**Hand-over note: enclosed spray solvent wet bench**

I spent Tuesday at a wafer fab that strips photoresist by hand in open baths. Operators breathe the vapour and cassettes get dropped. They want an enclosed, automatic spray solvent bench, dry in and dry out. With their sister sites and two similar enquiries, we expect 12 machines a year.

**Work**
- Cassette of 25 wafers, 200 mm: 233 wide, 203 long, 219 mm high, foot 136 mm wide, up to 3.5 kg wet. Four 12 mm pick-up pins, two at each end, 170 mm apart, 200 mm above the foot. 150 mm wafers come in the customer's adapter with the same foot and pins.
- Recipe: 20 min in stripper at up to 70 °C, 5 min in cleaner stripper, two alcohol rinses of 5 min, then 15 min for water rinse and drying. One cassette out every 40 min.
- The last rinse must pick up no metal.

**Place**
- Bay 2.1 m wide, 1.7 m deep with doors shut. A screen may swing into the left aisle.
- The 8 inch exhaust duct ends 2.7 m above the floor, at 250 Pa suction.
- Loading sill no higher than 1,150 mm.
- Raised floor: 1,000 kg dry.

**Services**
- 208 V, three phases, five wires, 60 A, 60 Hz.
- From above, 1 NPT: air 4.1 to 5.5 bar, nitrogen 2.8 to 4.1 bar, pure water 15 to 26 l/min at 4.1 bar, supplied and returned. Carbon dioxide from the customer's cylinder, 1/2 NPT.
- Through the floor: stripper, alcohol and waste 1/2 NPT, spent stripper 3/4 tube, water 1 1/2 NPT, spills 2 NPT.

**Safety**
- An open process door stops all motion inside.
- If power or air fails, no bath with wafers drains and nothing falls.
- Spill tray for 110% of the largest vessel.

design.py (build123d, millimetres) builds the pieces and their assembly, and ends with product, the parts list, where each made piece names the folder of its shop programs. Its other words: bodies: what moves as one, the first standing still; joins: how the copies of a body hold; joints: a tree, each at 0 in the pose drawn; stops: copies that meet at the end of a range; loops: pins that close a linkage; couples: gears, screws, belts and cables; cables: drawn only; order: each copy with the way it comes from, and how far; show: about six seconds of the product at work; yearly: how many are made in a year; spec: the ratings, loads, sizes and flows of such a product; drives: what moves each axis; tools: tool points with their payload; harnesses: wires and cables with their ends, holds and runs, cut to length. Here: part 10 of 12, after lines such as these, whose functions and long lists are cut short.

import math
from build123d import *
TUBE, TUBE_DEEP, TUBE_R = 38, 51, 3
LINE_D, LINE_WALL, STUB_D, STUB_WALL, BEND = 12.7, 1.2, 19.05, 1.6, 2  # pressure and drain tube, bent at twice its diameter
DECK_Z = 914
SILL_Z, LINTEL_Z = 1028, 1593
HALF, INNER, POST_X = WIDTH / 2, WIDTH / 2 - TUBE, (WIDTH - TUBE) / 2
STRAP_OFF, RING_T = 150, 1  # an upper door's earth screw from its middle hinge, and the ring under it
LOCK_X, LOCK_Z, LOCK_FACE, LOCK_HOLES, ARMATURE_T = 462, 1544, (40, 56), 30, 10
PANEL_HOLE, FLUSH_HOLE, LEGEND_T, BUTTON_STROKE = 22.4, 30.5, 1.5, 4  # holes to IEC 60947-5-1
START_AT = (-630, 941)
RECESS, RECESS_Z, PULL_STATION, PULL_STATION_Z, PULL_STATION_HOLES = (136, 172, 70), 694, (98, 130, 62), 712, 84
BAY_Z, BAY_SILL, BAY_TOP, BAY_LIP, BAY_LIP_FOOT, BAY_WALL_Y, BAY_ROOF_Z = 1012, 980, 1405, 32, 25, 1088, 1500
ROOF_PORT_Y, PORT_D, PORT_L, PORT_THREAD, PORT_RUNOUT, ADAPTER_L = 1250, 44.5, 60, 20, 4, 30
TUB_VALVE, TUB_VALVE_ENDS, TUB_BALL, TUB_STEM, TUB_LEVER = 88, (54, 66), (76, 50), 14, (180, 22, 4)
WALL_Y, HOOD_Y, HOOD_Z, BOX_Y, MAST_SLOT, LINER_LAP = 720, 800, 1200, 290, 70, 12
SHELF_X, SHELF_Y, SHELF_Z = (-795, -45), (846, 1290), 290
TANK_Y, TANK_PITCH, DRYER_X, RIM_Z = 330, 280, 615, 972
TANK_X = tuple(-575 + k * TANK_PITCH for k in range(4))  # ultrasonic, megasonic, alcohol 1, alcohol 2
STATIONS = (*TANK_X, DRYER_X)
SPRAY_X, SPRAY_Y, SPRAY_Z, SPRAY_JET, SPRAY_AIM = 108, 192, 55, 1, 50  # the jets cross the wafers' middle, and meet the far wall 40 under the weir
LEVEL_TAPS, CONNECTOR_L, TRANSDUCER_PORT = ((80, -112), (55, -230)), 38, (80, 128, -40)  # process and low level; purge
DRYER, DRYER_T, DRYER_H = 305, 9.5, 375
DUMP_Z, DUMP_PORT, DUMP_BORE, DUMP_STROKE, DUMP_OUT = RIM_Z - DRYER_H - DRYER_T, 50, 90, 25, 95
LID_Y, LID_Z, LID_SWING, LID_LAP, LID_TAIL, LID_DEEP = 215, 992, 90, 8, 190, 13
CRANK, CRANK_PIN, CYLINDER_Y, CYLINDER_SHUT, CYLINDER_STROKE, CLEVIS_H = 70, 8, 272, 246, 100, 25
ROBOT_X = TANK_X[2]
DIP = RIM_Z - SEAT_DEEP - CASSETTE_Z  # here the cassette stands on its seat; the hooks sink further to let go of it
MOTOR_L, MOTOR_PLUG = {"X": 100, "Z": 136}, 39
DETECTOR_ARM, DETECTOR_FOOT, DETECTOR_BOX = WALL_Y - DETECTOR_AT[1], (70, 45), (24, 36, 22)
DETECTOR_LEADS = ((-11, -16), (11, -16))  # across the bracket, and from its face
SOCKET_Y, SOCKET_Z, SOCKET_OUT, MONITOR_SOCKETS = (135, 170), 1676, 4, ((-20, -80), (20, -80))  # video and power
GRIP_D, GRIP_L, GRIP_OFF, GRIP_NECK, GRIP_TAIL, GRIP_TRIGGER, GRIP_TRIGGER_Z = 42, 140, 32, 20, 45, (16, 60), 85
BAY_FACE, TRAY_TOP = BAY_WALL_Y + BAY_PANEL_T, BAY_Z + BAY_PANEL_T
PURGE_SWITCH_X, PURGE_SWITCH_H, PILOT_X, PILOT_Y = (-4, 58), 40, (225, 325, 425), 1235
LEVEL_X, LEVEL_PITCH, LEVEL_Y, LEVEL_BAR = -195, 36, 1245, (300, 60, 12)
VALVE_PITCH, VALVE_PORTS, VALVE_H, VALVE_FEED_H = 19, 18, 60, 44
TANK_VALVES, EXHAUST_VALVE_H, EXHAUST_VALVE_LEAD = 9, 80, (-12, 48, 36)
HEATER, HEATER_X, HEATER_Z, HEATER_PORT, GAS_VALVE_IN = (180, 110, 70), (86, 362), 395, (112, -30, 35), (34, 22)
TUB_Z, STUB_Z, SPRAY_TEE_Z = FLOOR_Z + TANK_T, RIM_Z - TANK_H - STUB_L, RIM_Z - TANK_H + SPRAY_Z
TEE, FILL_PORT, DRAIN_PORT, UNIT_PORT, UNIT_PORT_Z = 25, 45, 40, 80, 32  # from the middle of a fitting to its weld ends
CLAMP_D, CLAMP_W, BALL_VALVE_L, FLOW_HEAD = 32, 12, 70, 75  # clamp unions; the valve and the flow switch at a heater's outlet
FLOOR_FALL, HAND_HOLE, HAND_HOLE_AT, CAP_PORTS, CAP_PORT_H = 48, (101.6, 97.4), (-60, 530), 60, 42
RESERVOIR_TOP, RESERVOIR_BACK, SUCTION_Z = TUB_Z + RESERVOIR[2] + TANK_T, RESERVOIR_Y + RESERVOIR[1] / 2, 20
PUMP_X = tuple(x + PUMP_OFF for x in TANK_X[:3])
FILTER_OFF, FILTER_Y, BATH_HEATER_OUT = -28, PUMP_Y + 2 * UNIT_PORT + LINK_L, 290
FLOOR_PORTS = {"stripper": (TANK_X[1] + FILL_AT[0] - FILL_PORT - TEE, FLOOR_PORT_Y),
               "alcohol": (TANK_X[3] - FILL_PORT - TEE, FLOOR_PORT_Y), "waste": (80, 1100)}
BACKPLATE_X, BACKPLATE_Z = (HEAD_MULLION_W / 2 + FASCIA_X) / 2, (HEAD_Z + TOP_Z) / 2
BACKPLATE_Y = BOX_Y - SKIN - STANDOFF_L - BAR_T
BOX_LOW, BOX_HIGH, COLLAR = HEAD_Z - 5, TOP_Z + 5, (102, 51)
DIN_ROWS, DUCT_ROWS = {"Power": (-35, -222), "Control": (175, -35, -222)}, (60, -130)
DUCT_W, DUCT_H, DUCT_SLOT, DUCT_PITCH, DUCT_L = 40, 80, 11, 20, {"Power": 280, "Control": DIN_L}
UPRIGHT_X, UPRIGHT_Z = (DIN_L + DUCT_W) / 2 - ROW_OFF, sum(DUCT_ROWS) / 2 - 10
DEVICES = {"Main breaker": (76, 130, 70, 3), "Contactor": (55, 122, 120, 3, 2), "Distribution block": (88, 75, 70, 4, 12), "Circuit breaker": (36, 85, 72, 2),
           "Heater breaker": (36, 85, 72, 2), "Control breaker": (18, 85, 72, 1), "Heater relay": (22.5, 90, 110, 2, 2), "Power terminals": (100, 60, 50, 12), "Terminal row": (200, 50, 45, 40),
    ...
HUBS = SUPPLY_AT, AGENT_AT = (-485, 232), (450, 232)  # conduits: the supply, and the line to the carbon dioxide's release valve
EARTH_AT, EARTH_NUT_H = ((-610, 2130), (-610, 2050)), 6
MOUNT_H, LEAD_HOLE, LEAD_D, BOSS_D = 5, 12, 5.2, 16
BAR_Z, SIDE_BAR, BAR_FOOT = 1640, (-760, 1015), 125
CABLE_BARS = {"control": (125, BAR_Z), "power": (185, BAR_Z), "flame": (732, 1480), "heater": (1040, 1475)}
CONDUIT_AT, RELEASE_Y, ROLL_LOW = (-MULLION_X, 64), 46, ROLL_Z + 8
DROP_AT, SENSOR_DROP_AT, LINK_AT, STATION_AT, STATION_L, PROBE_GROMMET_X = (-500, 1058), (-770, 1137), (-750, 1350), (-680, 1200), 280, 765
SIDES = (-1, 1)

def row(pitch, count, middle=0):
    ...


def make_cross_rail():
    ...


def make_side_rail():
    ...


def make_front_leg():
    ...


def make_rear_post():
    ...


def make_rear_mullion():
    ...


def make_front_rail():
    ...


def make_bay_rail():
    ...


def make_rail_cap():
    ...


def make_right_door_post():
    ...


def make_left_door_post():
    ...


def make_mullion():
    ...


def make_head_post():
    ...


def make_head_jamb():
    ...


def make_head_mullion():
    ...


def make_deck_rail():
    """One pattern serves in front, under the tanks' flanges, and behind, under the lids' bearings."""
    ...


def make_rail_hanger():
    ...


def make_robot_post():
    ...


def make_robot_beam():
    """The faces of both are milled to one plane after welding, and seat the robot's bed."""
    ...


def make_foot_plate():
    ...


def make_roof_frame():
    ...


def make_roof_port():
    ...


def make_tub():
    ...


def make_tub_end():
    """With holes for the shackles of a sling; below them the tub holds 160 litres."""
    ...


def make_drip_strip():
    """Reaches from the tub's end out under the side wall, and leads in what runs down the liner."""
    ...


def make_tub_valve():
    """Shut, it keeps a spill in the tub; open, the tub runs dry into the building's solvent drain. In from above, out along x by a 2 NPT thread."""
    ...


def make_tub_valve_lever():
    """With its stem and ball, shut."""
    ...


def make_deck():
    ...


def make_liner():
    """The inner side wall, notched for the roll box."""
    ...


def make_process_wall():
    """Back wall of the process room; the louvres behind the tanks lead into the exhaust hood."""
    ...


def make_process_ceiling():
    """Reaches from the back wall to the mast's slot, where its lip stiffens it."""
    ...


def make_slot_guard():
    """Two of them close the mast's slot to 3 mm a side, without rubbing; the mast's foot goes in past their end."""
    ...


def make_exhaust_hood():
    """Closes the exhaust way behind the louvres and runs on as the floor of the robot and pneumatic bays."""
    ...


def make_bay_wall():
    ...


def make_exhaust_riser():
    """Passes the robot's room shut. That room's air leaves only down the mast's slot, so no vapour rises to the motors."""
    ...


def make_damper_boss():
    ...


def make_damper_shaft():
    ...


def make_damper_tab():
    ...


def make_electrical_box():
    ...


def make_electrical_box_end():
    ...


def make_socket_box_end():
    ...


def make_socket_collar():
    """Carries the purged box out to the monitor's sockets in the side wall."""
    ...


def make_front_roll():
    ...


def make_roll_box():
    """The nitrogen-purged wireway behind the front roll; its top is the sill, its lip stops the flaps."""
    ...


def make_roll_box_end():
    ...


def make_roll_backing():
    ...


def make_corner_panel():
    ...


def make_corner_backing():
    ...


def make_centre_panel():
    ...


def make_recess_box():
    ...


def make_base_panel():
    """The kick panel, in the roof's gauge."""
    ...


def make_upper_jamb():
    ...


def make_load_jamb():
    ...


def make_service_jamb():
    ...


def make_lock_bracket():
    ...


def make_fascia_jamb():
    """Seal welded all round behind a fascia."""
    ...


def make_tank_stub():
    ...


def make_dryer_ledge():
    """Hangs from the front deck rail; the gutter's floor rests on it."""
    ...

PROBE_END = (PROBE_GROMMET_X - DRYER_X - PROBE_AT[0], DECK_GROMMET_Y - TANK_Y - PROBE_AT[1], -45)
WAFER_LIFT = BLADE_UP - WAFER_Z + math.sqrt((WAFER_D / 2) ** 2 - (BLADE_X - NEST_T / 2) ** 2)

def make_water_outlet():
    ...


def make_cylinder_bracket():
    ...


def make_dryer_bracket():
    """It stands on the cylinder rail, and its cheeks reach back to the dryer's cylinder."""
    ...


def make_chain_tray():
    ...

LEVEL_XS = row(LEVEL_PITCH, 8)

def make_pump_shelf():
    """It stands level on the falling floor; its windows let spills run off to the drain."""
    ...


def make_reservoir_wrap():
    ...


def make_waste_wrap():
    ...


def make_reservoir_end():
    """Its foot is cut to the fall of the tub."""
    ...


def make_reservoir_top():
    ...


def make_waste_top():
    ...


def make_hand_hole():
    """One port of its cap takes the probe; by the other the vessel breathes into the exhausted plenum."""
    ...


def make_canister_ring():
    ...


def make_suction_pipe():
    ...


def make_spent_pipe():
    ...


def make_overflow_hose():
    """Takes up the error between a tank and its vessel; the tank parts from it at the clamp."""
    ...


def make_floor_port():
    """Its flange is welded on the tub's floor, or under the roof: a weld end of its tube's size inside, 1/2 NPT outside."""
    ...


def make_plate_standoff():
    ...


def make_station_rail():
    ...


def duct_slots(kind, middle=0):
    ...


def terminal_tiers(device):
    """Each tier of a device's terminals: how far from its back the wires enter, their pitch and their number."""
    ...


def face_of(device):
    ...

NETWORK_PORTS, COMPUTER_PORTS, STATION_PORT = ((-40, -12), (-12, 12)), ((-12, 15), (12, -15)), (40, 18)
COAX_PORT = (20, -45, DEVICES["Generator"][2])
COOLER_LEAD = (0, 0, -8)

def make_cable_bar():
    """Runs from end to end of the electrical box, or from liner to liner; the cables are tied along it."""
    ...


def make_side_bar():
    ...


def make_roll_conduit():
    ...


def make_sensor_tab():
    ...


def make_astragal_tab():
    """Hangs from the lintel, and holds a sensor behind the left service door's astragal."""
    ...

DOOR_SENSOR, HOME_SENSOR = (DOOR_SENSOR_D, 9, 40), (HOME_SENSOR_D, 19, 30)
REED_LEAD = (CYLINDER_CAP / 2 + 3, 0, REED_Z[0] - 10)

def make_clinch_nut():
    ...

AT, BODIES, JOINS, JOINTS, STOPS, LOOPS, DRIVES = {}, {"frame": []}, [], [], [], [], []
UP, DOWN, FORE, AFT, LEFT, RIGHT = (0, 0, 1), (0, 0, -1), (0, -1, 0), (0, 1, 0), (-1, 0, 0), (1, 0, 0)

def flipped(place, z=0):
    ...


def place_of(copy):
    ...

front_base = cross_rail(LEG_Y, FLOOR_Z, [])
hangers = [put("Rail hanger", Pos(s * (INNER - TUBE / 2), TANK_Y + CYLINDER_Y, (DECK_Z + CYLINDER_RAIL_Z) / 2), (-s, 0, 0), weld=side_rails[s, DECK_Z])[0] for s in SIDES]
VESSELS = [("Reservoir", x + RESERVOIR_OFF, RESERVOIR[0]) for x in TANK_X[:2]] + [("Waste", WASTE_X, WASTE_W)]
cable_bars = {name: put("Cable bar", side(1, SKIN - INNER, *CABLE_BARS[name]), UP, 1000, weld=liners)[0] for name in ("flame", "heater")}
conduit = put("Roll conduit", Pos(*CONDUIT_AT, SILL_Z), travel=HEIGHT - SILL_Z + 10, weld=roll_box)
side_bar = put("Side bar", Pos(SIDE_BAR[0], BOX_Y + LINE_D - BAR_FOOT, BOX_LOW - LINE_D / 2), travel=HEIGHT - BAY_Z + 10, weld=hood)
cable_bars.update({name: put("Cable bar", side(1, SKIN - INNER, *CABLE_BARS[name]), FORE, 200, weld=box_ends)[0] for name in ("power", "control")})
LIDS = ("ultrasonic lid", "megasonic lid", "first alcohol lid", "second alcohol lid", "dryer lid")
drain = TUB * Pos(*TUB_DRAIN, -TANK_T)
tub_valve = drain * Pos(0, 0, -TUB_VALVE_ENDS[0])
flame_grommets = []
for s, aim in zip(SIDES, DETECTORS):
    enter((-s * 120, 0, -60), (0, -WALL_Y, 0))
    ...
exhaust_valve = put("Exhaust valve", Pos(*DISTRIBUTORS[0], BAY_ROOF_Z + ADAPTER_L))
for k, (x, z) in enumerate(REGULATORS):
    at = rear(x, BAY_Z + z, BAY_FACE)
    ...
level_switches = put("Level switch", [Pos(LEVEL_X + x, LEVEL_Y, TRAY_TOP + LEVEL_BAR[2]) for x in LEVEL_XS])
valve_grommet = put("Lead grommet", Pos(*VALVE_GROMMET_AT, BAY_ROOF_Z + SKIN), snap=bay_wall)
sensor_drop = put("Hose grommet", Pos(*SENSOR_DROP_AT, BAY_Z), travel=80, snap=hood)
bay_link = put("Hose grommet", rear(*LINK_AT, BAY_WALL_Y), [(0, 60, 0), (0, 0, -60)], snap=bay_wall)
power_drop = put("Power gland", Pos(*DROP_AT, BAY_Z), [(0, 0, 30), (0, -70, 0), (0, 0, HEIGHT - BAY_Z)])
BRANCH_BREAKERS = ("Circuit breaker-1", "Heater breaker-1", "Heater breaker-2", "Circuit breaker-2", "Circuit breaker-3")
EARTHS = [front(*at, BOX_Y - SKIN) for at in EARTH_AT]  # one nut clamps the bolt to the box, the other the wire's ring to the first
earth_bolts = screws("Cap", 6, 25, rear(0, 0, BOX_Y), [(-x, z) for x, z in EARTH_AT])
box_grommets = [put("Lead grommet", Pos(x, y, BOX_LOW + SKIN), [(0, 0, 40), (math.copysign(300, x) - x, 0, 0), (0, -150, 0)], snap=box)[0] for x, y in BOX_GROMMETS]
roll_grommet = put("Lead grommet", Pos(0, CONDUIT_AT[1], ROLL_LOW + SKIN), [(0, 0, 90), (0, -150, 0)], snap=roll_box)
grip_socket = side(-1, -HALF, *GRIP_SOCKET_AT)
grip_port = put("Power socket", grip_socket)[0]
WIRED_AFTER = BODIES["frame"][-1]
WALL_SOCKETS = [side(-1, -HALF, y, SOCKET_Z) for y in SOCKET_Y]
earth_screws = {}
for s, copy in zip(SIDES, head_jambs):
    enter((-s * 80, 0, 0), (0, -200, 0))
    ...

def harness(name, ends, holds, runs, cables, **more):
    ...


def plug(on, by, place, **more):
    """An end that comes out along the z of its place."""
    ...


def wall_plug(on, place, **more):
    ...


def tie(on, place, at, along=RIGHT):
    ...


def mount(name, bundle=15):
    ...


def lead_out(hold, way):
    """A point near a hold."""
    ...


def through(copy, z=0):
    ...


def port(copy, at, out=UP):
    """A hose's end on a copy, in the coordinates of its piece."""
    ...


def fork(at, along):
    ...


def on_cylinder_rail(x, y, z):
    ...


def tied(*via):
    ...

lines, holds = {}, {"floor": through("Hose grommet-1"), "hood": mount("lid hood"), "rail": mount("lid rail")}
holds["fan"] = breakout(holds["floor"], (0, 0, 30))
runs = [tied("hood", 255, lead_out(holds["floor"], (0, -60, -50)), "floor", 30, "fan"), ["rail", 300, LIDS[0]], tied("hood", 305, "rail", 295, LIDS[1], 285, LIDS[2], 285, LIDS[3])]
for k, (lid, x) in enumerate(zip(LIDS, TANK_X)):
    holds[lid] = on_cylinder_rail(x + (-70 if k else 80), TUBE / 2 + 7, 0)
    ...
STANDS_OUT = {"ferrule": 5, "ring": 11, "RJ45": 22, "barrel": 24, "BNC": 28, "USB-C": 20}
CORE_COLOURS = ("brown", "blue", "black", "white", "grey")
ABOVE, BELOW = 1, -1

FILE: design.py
FEEDER, TAP, STRAP, HEATER_WIRE, BRANCH, LOW_VOLTS, SIGNAL = "AWG6 600 V", "AWG10 600 V", "AWG10 flex", "AWG10 600 V", "AWG16 600 V", "AWG18", "AWG22"


def wired(end, nets, size=SIGNAL, amps=0.1):
    """An end with its nets, the wire that feeds it and the current that it draws."""
    return {**end, "load": (nets.split(), size, amps)}


def poles(copy, edge, nets, *load, tier=0, first=0):
    """Neighbouring terminals at the upper or lower edge of a device."""
    device = "Generator" if "generator" in copy else copy.rsplit("-", 1)[0]
    z, pitch, count = terminal_tiers(device)[tier]
    x = (first + (len(nets.split()) - count) / 2) * pitch
    return wired(plug(copy, "ferrule", place_of(copy) * Pos(x, edge * DEVICES[device][1] / 2, z) * Rot(-90 * edge, 0, 0), pitch=pitch), nets, *load)


def terminal_strip(copy, groups, *load):
    """Groups of terminals in a row: their ends toward the panel, and those toward the machine."""
    device, first, inner, outer = copy.rsplit("-", 1)[0], 0, {}, {}
    _, pitch, count = terminal_tiers(device)[0]
    for name, nets in groups.items():
        x = (first + (len(nets.split()) - count) / 2) * pitch
        inner[name] = poles(copy, ABOVE, nets, *load, first=first)
        outer[name] = wired(plug(copy, "ferrule", place_of(copy) * Pos(x, 0, face_of(device)), pitch=pitch), nets)
        first += len(nets.split())
    return inner, outer


def leads(copy, at, out, nets, amps=0.1, by="lead", pitch=1.7):
    """An end on a unit, in the coordinates of its piece."""
    return wired(plug(copy, by, place_of(copy) * Plane(at, AFT if out[0] else RIGHT, out).location, pitch=pitch), nets, SIGNAL, amps)


def contacts(number, nets, piece="Contact block"):
    return leads(f"{piece}-{number}", (0, 0, -50), DOWN, nets, by="ferrule", pitch=7)


def going(hold, way):
    return {**hold, "along": list(way)}


def on_bar(bar, x, side, bundle, way):
    """A tie on a cable bar; side: where the bundle lies on it."""
    return tie(cable_bars[bar], Pos(x, *CABLE_BARS[bar]), tuple(Vector(side) * (LINE_D + bundle) / 2), way)


def cut_to_length(run, stations):
    """Puts the free lengths into a run, whose holds all point the way that it goes."""
    run = run if isinstance(run, dict) else {"via": run}
    via, points = run["via"][:1], []
    start = stations[via[0]]
    for item in run["via"][1:]:
        if isinstance(item, str):
            ways = [Vector(s.get("out", s.get("along"))).normalized() for s in (start, stations[item])]
            first, last = (Vector(s["at"]) + way * STANDS_OUT.get(s.get("by", "tie").split()[0], 0) for s, way in zip((start, stations[item]), ways))
            line = [first, *map(Vector, points), last]
            bent = Polyline(*line) if run.get("dressed") else Spline(*line, tangents=(ways[0], ways[1] * (-1 if "out" in stations[item] else 1)))
            via += [math.ceil(bent.length * (1 if run.get("dressed") else 1.01)), *map(list, points), item]
            start, points = stations[item], []
        else:
            points.append(item)
    return {**run, "via": via}


def wire_colour(net, usual):
    return {"PE": "green-yellow", "N": "white", "0V": "black"}.get(net, "red" if "+" in net else "black" if "-" in net else usual)


def loom(name, ends, holds, runs, cables=(), colour="white", after=WIRED_AFTER):
    """Each cable: from, to, kind and diameter. The ends that no cable reaches are joined by single wires."""
    loads, jacketed, wires = {key: end["load"] for key, end in ends.items() if "load" in end}, [], []
    for source, sink, kind, d in cables:
        jacketed.append({"kind": kind, "d": d, "from": source, "to": sink})
        if sink in loads:
            pins, (nets, _, amps) = loads.pop(source)[0], loads.pop(sink)
            jacketed[-1]["cores"] = [[net, str(pins.index(net) + 1), str(k + 1), *(("green-yellow", 0) if net == "PE" else (CORE_COLOURS[k], amps))] for k, net in enumerate(nets)]
    for net in dict.fromkeys(net for nets, _, _ in loads.values() for net in nets):
        stops = [(f"{key}.{nets.index(net) + 1}", size, amps) for key, (nets, size, amps) in loads.items() if nets.count(net) == 1]
        bar = [f"{key}.{k + 1}" for key, (nets, _, _) in loads.items() if nets.count(net) > 1 for k in range(len(nets))]
        if bar:
            wires += [[net, clamp, pin, f"{size} {wire_colour(net, colour)}", 0] for clamp, (pin, size, _) in zip(bar, stops, strict=True)]
            continue
        wires += [[net, stops[k][0], pin, f"{size} {wire_colour(net, colour)}", 0 if net == "PE" else round(sum(stop[2] for stop in stops[k + 1:]), 1)]
                  for k, (pin, size, _) in enumerate(stops[1:])]
    ends = {key: {word: value for word, value in end.items() if word != "load"} for key, end in ends.items()}
    harness(name, ends, holds, [cut_to_length(run, {**ends, **holds}) for run in runs], jacketed, wires=wires, after=after)


def cable(name, kind, d, source, way, sink, after=WIRED_AFTER, **holds):
    loom(name, {"feed": source, "unit": sink}, holds, [["feed", *way, "unit"]], [("feed", "unit", kind, d)], after=after)


def dressed(*via):
    return {"via": list(via), "dressed": True}


def in_ducts(ends, lane, crossing):
    """The breakouts and runs that join these ends through the ducts, so far from the backplates; they pass from plate to plate at one row."""
    y, taps, links, holds, runs = BACKPLATE_Y - lane, {}, {}, {}, []
    for name, end in ends.items():
        (x, depth, z), up = end["at"], end["out"][2]
        kind, depth = "Control" if x > 0 else "Power", min(depth, BACKPLATE_Y - 10)
        duct = min((place.position for place in AT[f"{kind} duct"][:len(DUCT_ROWS)]), key=lambda middle: abs(middle.Z - z - 40 * up))
        slot, mouth = min(duct_slots(kind, duct.X), key=lambda u: abs(u - x)), duct.X - DUCT_L[kind] / 2
        way = [(slot, y, duct.Z), (slot, depth, duct.Z - up * (DUCT_W / 2 + 2))] if x > mouth else [(mouth, y, duct.Z), (max(mouth - 40, x), depth, duct.Z), (x, depth, duct.Z)]
        taps.setdefault((math.copysign(BACKPLATE_X - UPRIGHT_X, x), duct.Z), []).append([*way, name])
    for (x, z), ways in taps.items():
        trunk = [(0, y, BACKPLATE_Z + crossing), (x, y, BACKPLATE_Z + crossing), (x, y, z), *sorted({way[0] for way in ways}, key=lambda point: abs(point[0]))]
        for a, b in [pair for way in (trunk, *ways) for pair in zip(way, way[1:]) if pair[0] != pair[1]]:
            links.setdefault(a, {})[b] = links.setdefault(b, {})[a] = True

    def follow(name, last, here):
        via = [name]
        while len(links[here]) == 2:
            via.append(here)
            last, here = here, next(point for point in links[here] if point != last)
        stop = here if here in ends else f"breakout {len(holds) + 1}"
        runs.append(dressed(*via, stop))
        if here not in ends:
            holds[stop] = fork(here, (Vector(here) - Vector(last)).normalized())
            for point in [point for point in links[here] if point != last]:
                follow(stop, here, point)
    root = next(iter(ends))
    follow(root, root, *links[root])
    return holds, runs


def conduit_end(at, nets, *load):
    """Where wires go on into a conduit over the roof."""
    hub = Pos(*at, BOX_HIGH + PORT_L + 5)
    pins = {str(k + 1): list((hub * place).position) for k, place in enumerate(PolarLocations(6, len(nets.split())))}
    return wired({"by": "open", "at": list(hub.position), "out": DOWN, "pins": pins}, nets, *load)


# Supply, and the feeder behind the contactor
earths = [wired({**plug(bolt, "ring M6", place * Pos(0, 0, EARTH_NUT_H) * Rot(-90 * edge, 0, 0)), "row": FORE}, "PE", FEEDER)
          for bolt, place, edge in zip(earth_bolts, EARTHS, (ABOVE, BELOW))]
neutral, neutral_tie = poles("Distribution block-1", ABOVE, "N", FEEDER, 2), mount("neutral", 6.5)
loom("Supply", {"conduit": conduit_end(SUPPLY_AT, "L1 L2 L3 N PE"), "breaker": poles("Main breaker-1", ABOVE, "L1 L2 L3", FEEDER, 32), "neutral": neutral, "earth": earths[0]},
     {"fork": fork((*SUPPLY_AT, BOX_HIGH - 25), DOWN), "mount": going(neutral_tie, DOWN)},
     [dressed("conduit", "fork", "breaker"), dressed("fork", (-560, 260, 2215), lead_out(earths[0], (0, -2, 55)), "earth"),
      dressed("fork", (-550, SUPPLY_AT[1], 2170), lead_out(neutral_tie, (0, 0, 70)), "mount", lead_out(neutral_tie, (0, 0, -90)),
              (-550, neutral["at"][1], 1830), lead_out(neutral, (0, 0, 35)), "neutral")], colour="black")
loom("Feeder", {"contactor": poles("Contactor-1", BELOW, "T1 T2 T3"), "block": poles("Distribution block-1", ABOVE, "T1 T2 T3", FEEDER, 30, first=1)},
     {}, [["contactor", "block"]], colour="black")

# Mains on the backplates
BRANCHES = (("DRIVE", "1L1 1L3", 6.3), ("BATH1", "2L1 2L2", 14.4), ("BATH2", "3L2 3L3", 14.4), ("GAS", "4L1 4L3", 4.8), ("SONIC", "5L1 5L3", 6.4))
HEATERS = {"bath 1": ("LOOP1", 14.4), "bath 2": ("LOOP2", 14.4), "gas 1": ("GAS", 2.4), "gas 2": ("GAS", 2.4)}
HEATER_NETS = {name: f"HEATER{k + 1} {branch}_B PE" for k, (name, (branch, _)) in enumerate(HEATERS.items())}
heater_terminals, heater_feeds = terminal_strip("Power terminals-1", HEATER_NETS)
mains = {"contactor": poles("Contactor-1", ABOVE, "L1 L2 L3", FEEDER, 30), "earth": wired(earths[1], "PE", TAP),
         **{f"earth bar {k + 1}": poles("Earth bar-1", ABOVE, "PE " * count, tier=k) for k, (_, _, count) in enumerate(terminal_tiers("Earth bar"))},
         "block": poles("Distribution block-1", ABOVE, " ".join(["N", *(lines for _, lines, _ in BRANCHES)]), tier=1)}
for k, branch in enumerate(("LOGIC", "FIRE")):
    mains[f"{branch.lower()} line"] = poles(f"Control breaker-{k + 1}", ABOVE, f"L{k + 1}", TAP, 1.2)
    mains[f"{branch.lower()} branch"] = poles(f"Control breaker-{k + 1}", BELOW, branch)
for copy, (branch, lines, amps) in zip(BRANCH_BREAKERS, BRANCHES):
    mains[f"{branch.lower()} line"] = poles(copy, ABOVE, lines, TAP, amps)
    mains[f"{branch.lower()} branch"] = poles(copy, BELOW, f"{branch}_A {branch}_B")
for k in (1, 2):
    mains[f"loop {k} line"] = poles(f"Heater contactor-{k}", ABOVE, f"BATH{k}_A BATH{k}_B", HEATER_WIRE, HEATERS[f"bath {k}"][1])
    mains[f"loop {k} branch"] = poles(f"Heater contactor-{k}", BELOW, f"LOOP{k}_A LOOP{k}_B")
for k, (name, (branch, amps)) in enumerate(HEATERS.items()):
    load = HEATER_WIRE if amps > 10 else BRANCH, amps
    mains[f"{name} relay"] = poles(f"Heater relay-{k + 1}", ABOVE, f"{branch}_A HEATER{k + 1}", *load)
    mains[f"{name} terminals"] = wired(heater_terminals[name], HEATER_NETS[name], *load)
GENERATORS = {"US": "Ultrasonic", "MS": "Megasonic"}
mains.update({f"{axis} drive": poles(f"Servo drive-{k + 1}", BELOW, "DRIVE_A DRIVE_B PE", BRANCH, 2.8) for k, axis in enumerate(MOTOR_L)})
mains.update({f"{tag} generator": poles(f"{kind} generator-1", BELOW, "SONIC_A SONIC_B PE", BRANCH, 3.2) for tag, kind in GENERATORS.items()})

mains.update({"logic supply": poles("Power supply-1", BELOW, "LOGIC N PE", BRANCH, 1.2), "valve supply": poles("Power supply-2", BELOW, "DRIVE_A DRIVE_B PE", BRANCH, 0.7),
              "fire panel": poles("Fire panel-1", BELOW, "FIRE N PE", BRANCH, 0.4)})
holds, runs = in_ducts(mains, 58, DUCT_ROWS[0])
loom("Panel mains", {"breaker": poles("Main breaker-1", BELOW, "L1 L2 L3"), **mains}, holds, [dressed("breaker", "contactor"), *runs], colour="black")

# 24 V on the backplates. CHAIN is the emergency chain from link to link, GUARD that of the process doors.
FIELD = ({"left door": "+24V 0V CHAIN3 CHAIN4", "right door": "+24V 0V CHAIN4 CHAIN5", "astragal": "+24V 0V GUARD4 GUARD5", "service door": "+24V 0V GUARD2 GUARD3",
          "monitor": "PC+ PC-", "bay": "+24V 0V +24S", "heat": "SENSE+ SENSE- LOOP1_OK LOOP2_OK", "flame": "FLAME+ FLAME- FLAME FLAME_OK", "loading lock": "+24V 0V LOCK1 GUARD1 GUARD2",
          "grip": "GRIP1 GRIP2 GRIP3 GRIP4"},
         {"start": "+24V START START_LAMP 0V", "release": "PULL+ PULL-",
          "left fascia": "+24V 0V TEST1 TEST2 EMO CHAIN2 RESET KEY AUTO STOP LOAD LOAD_LAMP BUZZER RED AMBER GREEN BLUE +24G",
          "unloading lock": "+24V 0V LOCK2 GUARD3 GUARD4", "right fascia": "+24V 0V UNLOAD UNLOAD_LAMP ALARM CHAIN2 CHAIN3 DRAUGHT HORN+ HORN- +24G"})
FIELD_NETS, field = {**FIELD[0], **FIELD[1]}, {}
control = {"logic supply": poles("Power supply-1", BELOW, "LOGIC+ 0V PC-", tier=1), "valve supply": poles("Power supply-2", BELOW, "VALVE+ 0V", LOW_VOLTS, tier=1),
           "fuses": poles("Fuse terminals-1", ABOVE, "LOGIC+ VALVE+", LOW_VOLTS, 4.6), "fused": poles("Fuse terminals-1", BELOW, "+24V PC+ +24G"),
           "computer": poles("Computer-1", BELOW, "PC+ PC-", SIGNAL, 1),
           "inputs": poles("Controller-1", ABOVE, "+24V 0V KEY STOP LOAD UNLOAD START DRAUGHT X_READY Z_READY US_OK MS_OK POWER_OK GUARD_OK FIRE_OK"),
           "outputs": poles("Controller-1", BELOW, "X_STEP X_DIR Z_STEP Z_DIR ENABLE HEAT1 HEAT2 HEAT3 HEAT4 CHAIN6 CHAIN7"),
           "module supply": poles("Output module-2", BELOW, "+24V 0V", tier=1),
           "module": poles("Output module-2", BELOW, "BUZZER LOAD_LAMP UNLOAD_LAMP START_LAMP ALARM RED AMBER GREEN BLUE LOCK1 LOCK2 US_RUN MS_RUN"),
           "emergency relay": poles("Safety relay-1", ABOVE, "+24V 0V COIL POWER_OK"), "emergency chain": poles("Safety relay-1", BELOW, "TEST1 CHAIN7 TEST2 EMO RESET"),
           "guard relay": poles("Safety relay-2", ABOVE, "+24V 0V STO1 STO2 GUARD_OK"), "guard chain": poles("Safety relay-2", BELOW, "GUARD1 GUARD5 JOG1 JOG2 +24G +24S"),
           "enabling relay": poles("Safety relay-3", ABOVE, "KEY 0V JOG1 JOG2"), "enabling channels": poles("Safety relay-3", BELOW, FIELD_NETS["grip"]),
           "fire panel": poles("Fire panel-1", BELOW, "CHAIN5 CHAIN6 +24V FIRE_OK HORN+ HORN- PULL+ PULL- FLAME+ FLAME- FLAME FLAME_OK SENSE+ SENSE-", tier=1)}
for k, groups in enumerate(FIELD):
    for side_of_row, found in zip((control, field), terminal_strip(f"Terminal row-{k + 1}", groups)):
        side_of_row.update(found)
control.update({f"{name} relay": poles(f"Heater relay-{k + 1}", ABOVE, f"HEAT{k + 1} 0V", SIGNAL, 0.02, tier=1) for k, name in enumerate(HEATERS)})
control.update({f"{tag} generator": poles(f"{kind} generator-1", BELOW, f"{tag}_RUN {tag}_OK 0V", tier=1) for tag, kind in GENERATORS.items()})
control.update({f"{axis} drive": poles(f"Servo drive-{k + 1}", BELOW, f"+24V 0V {axis}_STEP {axis}_DIR {axis}_READY ENABLE STO1 STO2 KEY AUTO", tier=1) for k, axis in enumerate(MOTOR_L)})
control["coil"] = poles("Contactor-1", ABOVE, "COIL 0V", SIGNAL, 0.3, tier=1)
control["monitor"] = wired(control["monitor"], FIELD_NETS["monitor"], SIGNAL, 0.9)
control.update({f"loop {k} coil": poles(f"Heater contactor-{k}", BELOW, f"LOOP{k}_OK 0V", tier=1) for k in (1, 2)})
loom("Panel control", control, *in_ducts(control, 22, DUCT_ROWS[1]), colour="blue")

network = [plug("Controller-1", "RJ45", AT["Controller"][0] * Pos(*at, face_of("Controller"))) for at in NETWORK_PORTS]
video, computer_port = (plug("Computer-1", by, AT["Computer"][0] * Pos(*at, face_of("Computer"))) for by, at in zip(("USB-C", "RJ45"), COMPUTER_PORTS))
cable("Computer link", "blue Cat6", 5.5, computer_port, [lead_out(computer_port, (0, -75, -90))], network[1])
loom("Agent release", {"panel": poles("Fire panel-1", ABOVE, "AGENT+ AGENT-", tier=1, first=14), "conduit": conduit_end(AGENT_AT, "AGENT+ AGENT-", BRANCH, 1)}, {}, [["panel", "conduit"]])

# Doors
for s, name in zip(SIDES, ("left", "right")):
    rings = [wired({"on": screw, "by": "ring M5", "at": list((place_of(screw) * Pos(0, 0, -RING_T)).position), "out": (-s, 0, 0), "row": AFT}, "PE", STRAP) for screw in earth_screws[s]]
    loom(f"Earth of the {name} door", dict(zip(("jamb", "door"), rings)), {}, [["jamb", lead_out(rings[0], (-s * 95, -5, -s * STRAP_OFF / 2)), "door"]], after=f"@{name} upper door")
for k, (name, way) in enumerate((("left door", [(0, 120, 1830)]), ("right door", [(70, 125, 1830)]), ("service door", ["floor"]), ("astragal", [(60, 110, 1700), "floor"]))):
    cable(f"Sensor of the {name}", "4x0.34 cable", LEAD_D, field[name], way, leads(f"Door sensor-{k + 1}", (0, 0, DOOR_SENSOR[2] - DOOR_SENSOR[1]), UP, FIELD_NETS[name]),
          **({"floor": going(through(box_grommets[2 * k - 3]), DOWN)} if "floor" in way else {}))
for k, (s, name) in enumerate(zip(SIDES, ("loading lock", "unloading lock"))):
    holds = {f"tie {n + 1}": on_bar("control", x, FORE, LEAD_D, LEFT) for n, x in enumerate((160, -20, -200, -340) if s < 0 else ())}
    cable(name.capitalize(), "5x0.25 cable", LEAD_D, field[name], [*holds, (s * (LOCK_X - 20), 85, 1670), "floor"], leads(f"Door lock-{k + 1}", (0, s * 28, -19), (0, s, 0), FIELD_NETS[name], 0.2),
          f"Door lock-{k + 1}", **holds, floor=going(through(box_grommets[2 * k]), DOWN))

# Left fascia, and down the conduit to the start button and the agent release
cooler_leads = [leads(f"Box cooler-{k}", COOLER_LEAD, DOWN, "+24G 0V", 0.5) for k in (1, 2)]
holds = {f"tie {k + 1}": on_bar("control", x, UP, 10.5 if x > CONDUIT_AT[0] else 7.5, LEFT) for k, x in enumerate((140, 0, -140, -290, -440, -580))}
loom("Left fascia and roll",
     {"fascia": field["left fascia"], "start feed": field["start"], "release feed": field["release"],
      "emergency": contacts(6, "TEST1 CHAIN1 TEST2 EMO"), "ready": contacts(5, "+24V LOAD LOAD_LAMP 0V"),
      "stop": contacts(4, "+24V STOP"), "power": contacts(1, "+24V RESET CHAIN1 CHAIN2"), "buzzer": contacts(2, "BUZZER 0V"), "key": contacts(3, "+24V KEY AUTO"),
      "cooler": cooler_leads[0],
      "tower": leads("Tower body-1", (0, 0, 0), DOWN, "RED AMBER GREEN BLUE 0V", by="screw"), "start": contacts(1, FIELD_NETS["start"], "Start contact block"),
      "release": leads("Pull station-1", (0, RECESS_Z - PULL_STATION_Z - RECESS[1] / 2 + 0.5, RECESS[2] - RELEASE_Y), FORE, FIELD_NETS["release"], by="screw")},
     {**holds, "join": fork(lead_out(holds["tie 1"], (60, 0, 0)), LEFT), "low": fork((-640, 120, 1670), LEFT), "high": fork((-700, 110, 1740), UP),
      "fork": fork((*CONDUIT_AT, SILL_Z - 30), DOWN), "mount": mount("roll", LEAD_D), "wall": mount("cooler 1", 3.5), "floor": going(through(roll_grommet[0]), DOWN)},
     [tied("fascia", "join"), ["start feed", "join"], ["release feed", "join"], tied("join", *holds, "low", "high"), *(["low", name] for name in ("emergency", "ready", "stop")),
      *(tied("high", name) for name in ("power", "buzzer", "key", "tower")), tied("high", "wall", "cooler"),
      {**dressed("tie 4", lead_out(holds["tie 4"], (-40, 0, 0)), (*CONDUIT_AT, BOX_LOW + 45), "fork"), "in": conduit[0]},
      dressed("fork", (-420, 70, 960), (START_AT[0] + 20, 72, START_AT[1]), "start"), ["fork", "mount", "floor", (0, 90, 760), (0, 92, 615), (0, 69, 585), "release"]],
     [("release feed", "release", "2x0.5 red cable", LEAD_D)], colour="blue", after="@start cover")
loom("Right fascia",
     {"fascia": field["right fascia"], "ready": contacts(7, "+24V UNLOAD UNLOAD_LAMP 0V"), "alarm": contacts(8, "ALARM 0V"), "cooler": cooler_leads[1],
      "gauge": leads("Exhaust gauge-1", (0, -25, -60), DOWN, "+24V 0V CHAIN2 CHAIN3 DRAUGHT", by="ferrule", pitch=5), "horn": leads("Horn-1", (0, 0, 0), DOWN, "HORN+ HORN-", by="screw")},
     {"tie 1": on_bar("control", 540, UP, 6, RIGHT), "tie 2": on_bar("control", 670, UP, 6, RIGHT), "fork": fork((790, 110, 1760), UP), "mount": mount("fascia", 5),
      "wall": mount("cooler 2", 3.5)},
     [tied("fascia", "tie 1", "tie 2", "fork", "mount"), ["tie 2", "ready"], ["fork", "alarm"], ["mount", "gauge"], ["mount", "horn"], tied("fork", "wall", "cooler")],
     colour="blue", after="@right fascia")

# To the monitor's sockets, and out of the box along the side bar to the flame detectors and the pneumatic bay
flame_leads = [leads(f"Flame detector-{k}", (DETECTOR_BOX[0] / 2, *DETECTOR_LEADS[n]), RIGHT, FIELD_NETS["flame"], by="screw") for k, n in ((1, 1), (1, 0), (2, 1))]
holds = {f"tie {k + 1}": on_bar("control", x, AFT, 16, LEFT) for k, x in enumerate(row(-190, 4, -335))}
side_holds = {f"side {k + 1}": tie(side_bar[0], Pos(SIDE_BAR[0], y, z), (-13, 0, 0) if k < 4 else (-9, 9, 0), way)
              for k, (y, z, way) in enumerate(((470, BAR_Z, AFT), (660, BAR_Z, AFT), (850, BAR_Z, AFT), (SIDE_BAR[1], 1560, DOWN), (SIDE_BAR[1], 1440, DOWN)))}
loom("Control cables",
     {"bay feed": field["bay"], "heat feed": field["heat"], "flame feed": field["flame"], "monitor feed": field["monitor"], "network feed": network[0], "video feed": video,
      "grip feed": field["grip"], "grip": wired(wall_plug(grip_port, flipped(grip_socket, -20), fitted_in_place=True), FIELD_NETS["grip"]),
      "bay": poles("Bus station-1", ABOVE, FIELD_NETS["bay"], SIGNAL, 1.5, first=8), "heat": poles("Barrier module-1", ABOVE, FIELD_NETS["heat"], first=14), "flame": flame_leads[0],
      "network": plug("Bus station-1", "RJ45", AT["Bus station"][0] * Pos(STATION_PORT[0], DEVICES["Bus station"][1] / 2, STATION_PORT[1]) * Rot(-90, 0, 0), fitted_in_place=True),
      "video": plug("Video socket-1", "USB-C", flipped(WALL_SOCKETS[0], -20)), "monitor": wired(wall_plug("Power socket-2", flipped(WALL_SOCKETS[1], -20)), FIELD_NETS["monitor"], SIGNAL, 1)},
     {**holds, **side_holds, "terminals": fork((130, 155, 1665), LEFT), "join": fork(lead_out(holds["tie 1"], (70, 0, 0)), LEFT),
      "data 1": going(mount("data 1", 5), DOWN), "data 2": going(mount("data 2", 11), DOWN), "data": fork(lead_out(mount("data 2", 11), (0, 0, 45)), DOWN),
      "gland": through("Cable gland-2", 12), "wall": through(bay_link[0]), "detector": through(flame_grommets[1])},
     [*([f"{name} feed", "terminals"] for name in ("bay", "heat", "flame", "monitor", "grip")), ["video feed", "data 1", "data"], ["network feed", (112, 130, 1900), (90, 165, 1895), "data"], ["data", "data 2", "join"],
      tied("terminals", "join", *holds, (-760, 190, 1650), "gland", "side 1", "side 2", "side 3", (-773, 990, 1635), "side 4", "side 5", "wall"),
      ["tie 4", "video"], ["tie 4", "monitor"], ["side 1", (-755, 560, 1690), "grip"],
      ["side 2", (-790, 765, 1590), (-794, 765, 1530), "detector", "flame"], *(["wall", name] for name in ("bay", "heat", "network"))],
     [("bay feed", "bay", "3x1 cable", 6.3), ("heat feed", "heat", "4x0.34 cable", LEAD_D), ("flame feed", "flame", "4x0.34 cable", LEAD_D), ("monitor feed", "monitor", "2x0.5 cable", 5),
      ("grip feed", "grip", "4x0.34 cable", LEAD_D), ("network feed", "network", "blue Cat6", 5.5), ("video feed", "video", "black USB cable", 5)], after="Power socket-2")
cable("Enabling grip", "4x0.34 flex cable", LEAD_D, wired(wall_plug(grip_port, grip_socket * Pos(0, 0, SOCKET_OUT)), FIELD_NETS["grip"]),
      [(-955, 620, 1660), (-940, 618, 1200), (-920, 610, 700), (-910, 595, 360), (-905, 515, 280), (-900, 435, 360), (-897, 420, 700)],
      leads("Enabling grip-1", (0, 0, -GRIP_TAIL), DOWN, FIELD_NETS["grip"]), "Enabling grip-1")  # long enough for the unloading door
holds = {f"tie {k + 1}": on_bar("flame", x, UP, 6, RIGHT) for k, x in enumerate(row(190, 7))}
cable("Flame loop", "4x0.34 cable", LEAD_D, flame_leads[1], ["left", (-740, 758, 1494), *holds, (740, 758, 1494), "right"], flame_leads[2],
      **holds, left=going(through(flame_grommets[0]), AFT), right=through(flame_grommets[2]))

# Heaters and transducers: along the side bar to the bay's wall, and down into the plenum
ends_of_power = {f"{name} feed": end for name, end in heater_feeds.items()}
holds = {f"tie {k + 1}": on_bar("power", x, UP, 22, LEFT) for k, x in enumerate((-500, -610))}
side_holds = {f"side {k + 1}": tie(side_bar[0], Pos(SIDE_BAR[0], y, BAR_Z), (17.5, 0, 0), AFT) for k, y in enumerate(row(165, 4, 700))}
wall_holds = {f"wall {k + 1}": on_bar("heater", x, AFT, 13 if k else 22, RIGHT) for k, x in enumerate((-610, -420, -220, -20))}
wall_holds.update({f"wall {k + 5}": on_bar("heater", x, AFT, 6.3, RIGHT) for k, x in enumerate((150, 290))})
runs, lines = [], []
for k, kind in enumerate(GENERATORS.values()):
    bath, gas, coax = (f"{name} {k + 1}" for name in ("bath", "gas", "coax"))
    ends_of_power.update({bath: leads(f"Bath heater-{k + 1}", (0, 66, BATH_HEATER_OUT + 74), AFT, HEATER_NETS[bath], HEATERS[bath][1], "screw", 4.2),
                          gas: leads(f"Heater-{k + 1}", (0, 0, -14), DOWN, HEATER_NETS[gas], HEATERS[gas][1], "screw", 2.7),
                          f"{coax} feed": plug(f"{kind} generator-1", "BNC", AT[f"{kind} generator"][0] * Pos(COAX_PORT), fitted_in_place=True, keyed="coloured boots"),
                          coax: {**port(f"{kind} transducer-1", (-TRANSDUCER_PORT[0], *TRANSDUCER_PORT[1:]), AFT), "by": "BNC", "fitted_in_place": True}})
    wall_holds[f"pipe {k + 1}"] = tie(f"Feed pipe-{k + 1}", Pos(TANK_X[k], 670, SHELF_Z + BATH_HEATER_OUT), (0, 0, (LINE_D + 5) / 2), FORE)
    runs += [[f"{bath} feed", "join"], [f"{gas} feed", "join"], [f"{coax} feed", *[lead_out(ends_of_power[f"{coax} feed"], (20, -48, -42))] * k, "generators"], ["plenum", bath], [f"wall {4 + 2 * k}", gas],
             ["plenum", (DROP_AT[0] + 70 * k, 870, 770), f"pipe {k + 1}", coax]]
    lines += [(f"{bath} feed", bath, "3x4 cable", 9.8), (f"{gas} feed", gas, "3x1 cable", 6.3), (f"{coax} feed", coax, "coax", 5)]
loom("Power cables", ends_of_power,
     {**holds, **side_holds, **wall_holds, "bar": on_bar("power", -210, UP, 10.5, LEFT), "join": fork(lead_out(holds["tie 1"], (60, 0, 0)), LEFT),
      "generators": fork(lead_out(mount("coax 1", 10.5), (0, -8, 50)), DOWN),
      **{f"duct {k}": going(mount(f"coax {k}", 10.5), DOWN) for k in (1, 2)}, "gland": through("Power gland-2", 12), "drop": going(mount("drop", 19), DOWN),
      "floor": going(through(power_drop[0], 12), DOWN), "plenum": fork((*DROP_AT, 880), DOWN)},
     runs + [["generators", "duct 1", "duct 2", (-98, 183, 1675), "bar", "join"], tied("join", *holds, "gland", *side_holds, (-725, 1050, 1565), "wall 1", "drop", "floor", "plenum"),
             [f"wall {k + 1}" for k in range(6)]], lines)

# Pneumatic bay: from the remote station along the level bar, the regulators and the tray's edge
switches = {f"level {k + 1}": leads(switch, (-4, 17, 19), AFT, f"LEVEL{k + 1}+ LEVEL{k + 1}") for k, switch in enumerate(level_switches)}
for k in (1, 2):
    switches[f"pressure {k}"] = leads(f"Pressure switch-{k}", (0, -15.5, 18), FORE, f"PRESSURE{k}+ PRESSURE{k}- PRESSURE{k}")
    switches[f"purge {k}"] = leads(f"Purge switch-{k}", (0, PURGE_SWITCH_H - 12, 1), DOWN, f"PURGE{k}+ PURGE{k}- PURGE{k}")
valves = {f"pump {k}": leads(f"Pilot valve-{k}", (0, 76, 32), AFT, f"PUMP{k}+ PUMP{k}-") for k in (1, 2, 3)}
for bank, count, coils, s in (("Lid", 4, 8, 1), ("Dryer", 4, 5, -1), ("Tank", TANK_VALVES, TANK_VALVES, -1)):
    nets = " ".join([*(f"{bank.upper()}{k + 1}+" for k in range(coils)), f"{bank.upper()}-"])
    valves[bank.lower()] = leads(f"{bank} valves-1", (s * (count * VALVE_PITCH / 2 + 14), 19, 14), (s, 0, 0), nets)
valves.update({f"gas {k}": leads(f"Gas valve-{k}", (22, 0, GAS_VALVE_IN[1] + 11), UP, f"GAS{k}+ GAS{k}-", 0.2) for k in (1, 2)})


def nets_of(ends):
    return " ".join(net for end in ends for net in end["load"][0])


holds = {f"switch {k + 1}": fork((LEVEL_X + x - 20, LEVEL_Y + 39, TRAY_TOP + 9), RIGHT) for k, x in enumerate(LEVEL_XS[:-1])}
holds.update({"switch 1": mount("switches 1", 7.5), "switch 5": mount("switches 2", 6)})
loom("Bay loom",
     {"inputs": poles("Bus station-1", BELOW, nets_of(switches.values())), "outputs 1": poles("Output module-1", BELOW, nets_of(valves[name] for name in ("pump 1", "pump 2", "pump 3", "lid", "gas 1"))),
      "outputs 2": poles("Output module-1", BELOW, nets_of(valves[name] for name in ("dryer", "tank", "gas 2")), tier=1), **switches, **valves},
     {**holds, "join": fork((-590, 1145, 1075), DOWN), "foot": fork((-585, 1200, 1028), AFT), "floor": mount("bay floor 1", 14),
      **{f"edge {k}": mount(f"bay floor {k + 1}", 7) for k in (1, 2, 3, 4)}, "pumps": fork((280, 1348, 1022), RIGHT),
      "tray 1": mount("tray 1", 9), "tray 2": mount("tray 2", 6), "stand": fork((0, 1190, 1110), UP), "riser 1": mount("regulator riser", 6), "riser 2": mount("dryer riser", 3),
      "corner": fork((470, 1215, 1032), FORE)},
     [["inputs", "join"], ["outputs 1", "join"], ["outputs 2", "join"], tied("join", "foot", "floor"), ["foot", "lid"],
      ["floor", *holds, "level 8"], *([name, f"level {k + 1}"] for k, name in enumerate(holds)),
      tied("floor", "tray 1", "tray 2"), ["tray 1", "pressure 2"], ["tray 2", "pressure 1"], tied("tray 2", "stand", "purge 1"), ["stand", "purge 2"],
      tied("tray 1", "riser 1"), tied("riser 1", (-105, 1135, 1300), (-74, 1112, 1345), (-70, 1101, 1385), "tank"), ["riser 1", (-120, 1135, 1320), "gas 1"],
      tied("floor", "edge 1", "edge 2", "edge 3", "pumps", "edge 4"), ["edge 3", "pump 3"], ["pumps", "pump 2"], ["edge 4", "pump 1"],
      tied("edge 4", (485, 1300, 1032), "corner", "dryer"), ["corner", (570, 1170, 1035), (565, 1112, 1090), "riser 2", (560, 1110, 1330), "gas 2"]])

# The exhaust valve hangs straight on the valve supply
cable("Exhaust valve", "2x0.5 cable", LEAD_D, poles("Bus station-1", ABOVE, "+24S 0V", first=1), ["roof"], leads(exhaust_valve[0], EXHAUST_VALVE_LEAD, LEFT, "+24S 0V"),
      roof=through(valve_grommet[0]))

# Plenum: intrinsically safe sensors behind the cylinder rail; the heat cable ends beside the dryer, in its sealed resistor
sensors = {"leak": leads("Leak sensor-1", (22, 0, 11), RIGHT, "LEAK+ LEAK- LEAK"),
           **{f"probe {k}": leads(f"Bath probe-{k}", (0, 0, 42), UP, f"PROBE{k}+ LOW{k} HIGH{k}" + f" RTD{k}A RTD{k}B" * (k < 3)) for k in range(1, 5)},
           "dryer": leads("Dryer probe-1", PROBE_END, DOWN, "TC+ TC-"), "heat": leads("End resistor-1", (20, 0, 6), RIGHT, "SENSE_A SENSE_B", by="screw")}
limits = {**{f"lid {k}": leads(f"Reed switch-{k}", REED_LEAD, DOWN, f"REED{k}+ OPEN{k} SHUT{k}") for k in range(1, 6)},
          **{f"flow {k}": leads(f"Bath heater-{k}", (-FLOW_HEAD, 0, BATH_HEATER_OUT), LEFT, f"FLOW{k}+ FLOW{k} COOL{k}") for k in (1, 2)}}
holds = {f"tie {k + 1}": on_cylinder_rail(x, TUBE / 2 + d / 2, 16) for k, (x, d) in enumerate(((-730, 14), (-610, 13), (-440, 12), (-330, 11), (-200, 10), (-50, 10), (140, 9), (230, 9), (400, 8), (580, 7), (720, 3.5)))}
feeds = {f"{name} feed": poles("Barrier module-1", BELOW, nets_of([end]), tier=tier, first=len(nets_of(list(group.values())[:k]).split()))
         for tier, group in enumerate((sensors, limits)) for k, (name, end) in enumerate(group.items())}
sensors.update(limits)
loom("Plenum sensors", {**feeds, **sensors},
     {**holds, "join": fork((*SENSOR_DROP_AT, BAY_Z + 30), DOWN), "floor": going(through(sensor_drop[0]), DOWN), "side": going(mount("sensor", 15), FORE),
      "under": fork((*SENSOR_DROP_AT, BAY_Z - 50), DOWN), **{f"post {k}": mount(f"leak {k}", 3.5) for k in (1, 2)},
      "hanger": tie(hangers[0], Pos(TUBE / 2 - INNER, TANK_Y + CYLINDER_Y, 760), (0, TUBE / 2 + 9, 0), DOWN)},
     [*([name, "join"] for name in feeds), tied("join", "floor", "under", "side", (-812, WALL_Y + 10, DECK_Z - TUBE - 25), "hanger", *holds), ["under", "post 1", "post 2", (-795, 1325, 220), "leak"],
      *([f"tie {n}", (x + HAND_HOLE_AT[0], 640, 620), f"probe {k + 1}"] for k, (n, (_, x, _)) in enumerate(zip((1, 3, 6), VESSELS))),
      ["tie 9", (500, 800, 660), "probe 4"], *([f"tie {2 * k}", f"lid {k}"] for k in range(1, 6)),
      ["tie 1", "flow 1"], ["tie 3", "flow 2"], ["tie 10", "heat"], ["tie 11", "dryer"]],
     [(f"{name} feed", name, f"{len(end['load'][0])}x0.14 blue cable", 2.8 if "Reed" in end["on"] else 3.5) for name, end in sensors.items()])


def visit(lid, x, **meanwhile):
    """The robot brings the cassette over an open tank, dips it and lifts it out, while other lids move."""
    depth = DIP + WAFER_LIFT * (x == DRYER_X)  # in the dryer, until the wafers stand on the blades
    return [{"move": {"x axis": x - ROBOT_X, lid: LID_SWING}, "seconds": 0.4}, {"move": {"z axis": depth, **meanwhile}, "seconds": 0.4}, {"move": {"z axis": 0}, "seconds": 0.4}]


SHOW = [{"move": {"mode key": 90, "right service door latch": 90, "loading door": 100, "unloading door": 100}, "seconds": 0.5},
        {"move": {"right service door": 95, "start button": BUTTON_STROKE}, "seconds": 0.4},
        {"move": {"left service door": 95, "start button": 0, LIDS[0]: LID_SWING}, "seconds": 0.4}]
for k, x in enumerate(STATIONS):
    SHOW += visit(LIDS[k], x, **dict.fromkeys(LIDS[max(k - 1, 0):k], 0), **dict.fromkeys(LIDS[k + 1:k + 2], LID_SWING))
SHOW[-1]["move"]["dump valve"] = DUMP_STROKE

WETTED = ("Tank wrap, Tank front, Tank side, Tank weir, Spray bar, Left spray bar, Tank stub, Cassette seat, Tank lid, Reservoir wrap, Reservoir end, Reservoir top, "
          "Waste wrap, Waste top, Bath probe, Pump, Filter, Bath heater, Drain valve, Fill valve, Floor port, Suction pipe, "
          "Discharge pipe, Link pipe, Feed pipe, Overflow hose, Drain pipe, Spent pipe, Stripper pipe, Alcohol pipe, Waste pipe, Canister, Dryer side, Dryer end, "
          "Dryer floor, Launder cover, Weir chute, Gas bar, Apron lid, Launder wall, Launder floor, Launder pipe, Nest plate, Nest rib, Nest blade, Dryer lid, Dryer manifold, Nozzle, Dump body, "
          "Dump cover, Dump plug, Dump pipe, Plug ring, Cover ring, Rod seal, Water valve, Water manifold, Fork hook, Cassette, "
          "Dump bellows, Canister pipe, Union tee, Ball valve, Hand hole").split(", ")
FLOWS = [{"of": "solvent stripper", "bar": 3, "in": [PUMP_X[k], RESERVOIR_BACK + 3, TUB_Z + SUCTION_Z], "out": [x, TANK_Y + SPRAY_Y, SPRAY_TEE_Z - TEE], "bore": 8}
         for k, x in enumerate(TANK_X[:2])]
FLOWS += [{"of": "isopropyl alcohol", "bar": 3, "in": [PUMP_X[2], RESERVOIR_BACK + 3, TUB_Z + SUCTION_Z], "out": [*FLOOR_PORTS["waste"], TUB_Z], "bore": 8},
          {"of": "water", "bar": 0.03, "in": [DRYER_X, TANK_Y, DUMP_Z + DRYER_T - 0.5], "out": [DRYER_X + DUMP_OUT, TANK_Y, TUB_Z],
           "open": {"dump valve": DUMP_STROKE}, "shut": {"dump valve": 0}, "bore": 16},
          {"of": "water", "bar": 0.01, "in": list(drain.position), "out": list((tub_valve * Pos(0, 0, TUB_VALVE_ENDS[1] - 3)).position),
           "open": {"tub valve": 90}, "shut": {"tub valve": 0}, "bore": 40}]


def placed(piece, shape):
    return [place * shape for place in AT[piece]]


if __name__ == "__main__":
    assembly = Compound(children=[
        *placed("Cross rail", make_cross_rail()),  # Cross rail
        *placed("Front leg", make_front_leg()),  # Front leg
        *placed("Side rail", make_side_rail()),  # Side rail
        *placed("Bay rail", make_bay_rail()),  # Bay rail
        *placed("Rear post", make_rear_post()),  # Rear post
        *placed("Deck rail", make_deck_rail()),  # Deck rail
        *placed("Rail hanger", make_rail_hanger()),  # Rail hanger
        *placed("Cylinder bracket", make_cylinder_bracket()),  # Cylinder bracket
        *placed("Dryer bracket", make_dryer_bracket()),  # Dryer bracket
        *placed("Dryer ledge", make_dryer_ledge()),  # Dryer ledge
        *placed("Foot plate", make_foot_plate()),  # Foot plate
        *placed("Tub", make_tub()),  # Tub
        *placed("Tub end", make_tub_end()),  # Tub end
        *placed("Tub valve", make_tub_valve()),  # Tub valve
        *placed("Tub valve lever", make_tub_valve_lever()),  # Tub valve lever
        *placed("Drip strip", make_drip_strip()),  # Drip strip
        *placed("Pump shelf", make_pump_shelf()),  # Pump shelf
        *placed("Floor port", make_floor_port()),  # Floor port
        *placed("Water outlet", make_water_outlet()),  # Water outlet
        *placed("Canister ring", make_canister_ring()),  # Canister ring
        *placed("Reservoir wrap", make_reservoir_wrap()),  # Reservoir wrap
        *placed("Reservoir end", make_reservoir_end()),  # Reservoir end
        *placed("Reservoir top", make_reservoir_top()),  # Reservoir top
        *placed("Tank stub", make_tank_stub()),  # Tank stub
        *placed("Hand hole", make_hand_hole()),  # Hand hole
        *placed("Suction pipe", make_suction_pipe()),  # Suction pipe
        *placed("Waste wrap", make_waste_wrap()),  # Waste wrap
        *placed("Waste top", make_waste_top()),  # Waste top
        *placed("Overflow hose", make_overflow_hose()),  # Overflow hose
        *placed("Spent pipe", make_spent_pipe()),  # Spent pipe
        *placed("Rear mullion", make_rear_mullion()),  # Rear mullion
        *placed("Roll box", make_roll_box()),  # Roll box
        *placed("Roll box end", make_roll_box_end()),  # Roll box end
        *placed("Front roll", make_front_roll()),  # Front roll
        *placed("Roll backing", make_roll_backing()),  # Roll backing
        *placed("Base panel", make_base_panel()),  # Base panel
        *placed("Corner panel", make_corner_panel()),  # Corner panel
        *placed("Corner backing", make_corner_backing()),  # Corner backing
        *placed("Centre panel", make_centre_panel()),  # Centre panel
        *placed("Recess box", make_recess_box()),  # Recess box
        *placed("Left door post", make_left_door_post()),  # Left door post
        *placed("Right door post", make_right_door_post()),  # Right door post
        *placed("Mullion", make_mullion()),  # Mullion
        *placed("Front rail", make_front_rail()),  # Front rail
        *placed("Head post", make_head_post()),  # Head post
        *placed("Head jamb", make_head_jamb()),  # Head jamb
        *placed("Head mullion", make_head_mullion()),  # Head mullion
        *placed("Rail cap", make_rail_cap()),  # Rail cap
        *placed("Upper jamb", make_upper_jamb()),  # Upper jamb
        *placed("Load jamb", make_load_jamb()),  # Load jamb
        *placed("Service jamb", make_service_jamb()),  # Service jamb
        *placed("Fascia jamb", make_fascia_jamb()),  # Fascia jamb
        *placed("Lock bracket", make_lock_bracket()),  # Lock bracket
        *placed("Sensor tab", make_sensor_tab()),  # Sensor tab
        *placed("Astragal tab", make_astragal_tab()),  # Astragal tab
        *placed("Deck", make_deck()),  # Deck
        *placed("Liner", make_liner()),  # Liner
        *placed("Exhaust hood", make_exhaust_hood()),  # Exhaust hood
        *placed("Clinch nut", make_clinch_nut()),  # Clinch nut
        *placed("Bay wall", make_bay_wall()),  # Bay wall
        *placed("Station rail", make_station_rail()),  # Station rail
        *placed("Process wall", make_process_wall()),  # Process wall
        *placed("Process ceiling", make_process_ceiling()),  # Process ceiling
        *placed("Slot guard", make_slot_guard()),  # Slot guard
        *placed("Roll conduit", make_roll_conduit()),  # Roll conduit
        *placed("Robot post", make_robot_post()),  # Robot post
        *placed("Side bar", make_side_bar()),  # Side bar
        *placed("Robot beam", make_robot_beam()),  # Robot beam
        *placed("Chain tray", make_chain_tray()),  # Chain tray
        *placed("Electrical box", make_electrical_box()),  # Electrical box
        *placed("Socket box end", make_socket_box_end()),  # Socket box end
        *placed("Electrical box end", make_electrical_box_end()),  # Electrical box end
        *placed("Cable bar", make_cable_bar()),  # Cable bar

        *placed("Roof port", make_roof_port()),  # Roof port
        *placed("Plate standoff", make_plate_standoff()),  # Plate standoff
        *placed("Socket collar", make_socket_collar()),  # Socket collar
        *placed("Roof frame", make_roof_frame()),  # Roof frame
        *placed("Exhaust riser", make_exhaust_riser()),  # Exhaust riser
        *placed("Damper boss", make_damper_boss()),  # Damper boss
        *placed("Damper tab", make_damper_tab()),  # Damper tab
        *placed("Damper shaft", make_damper_shaft()),  # Damper shaft
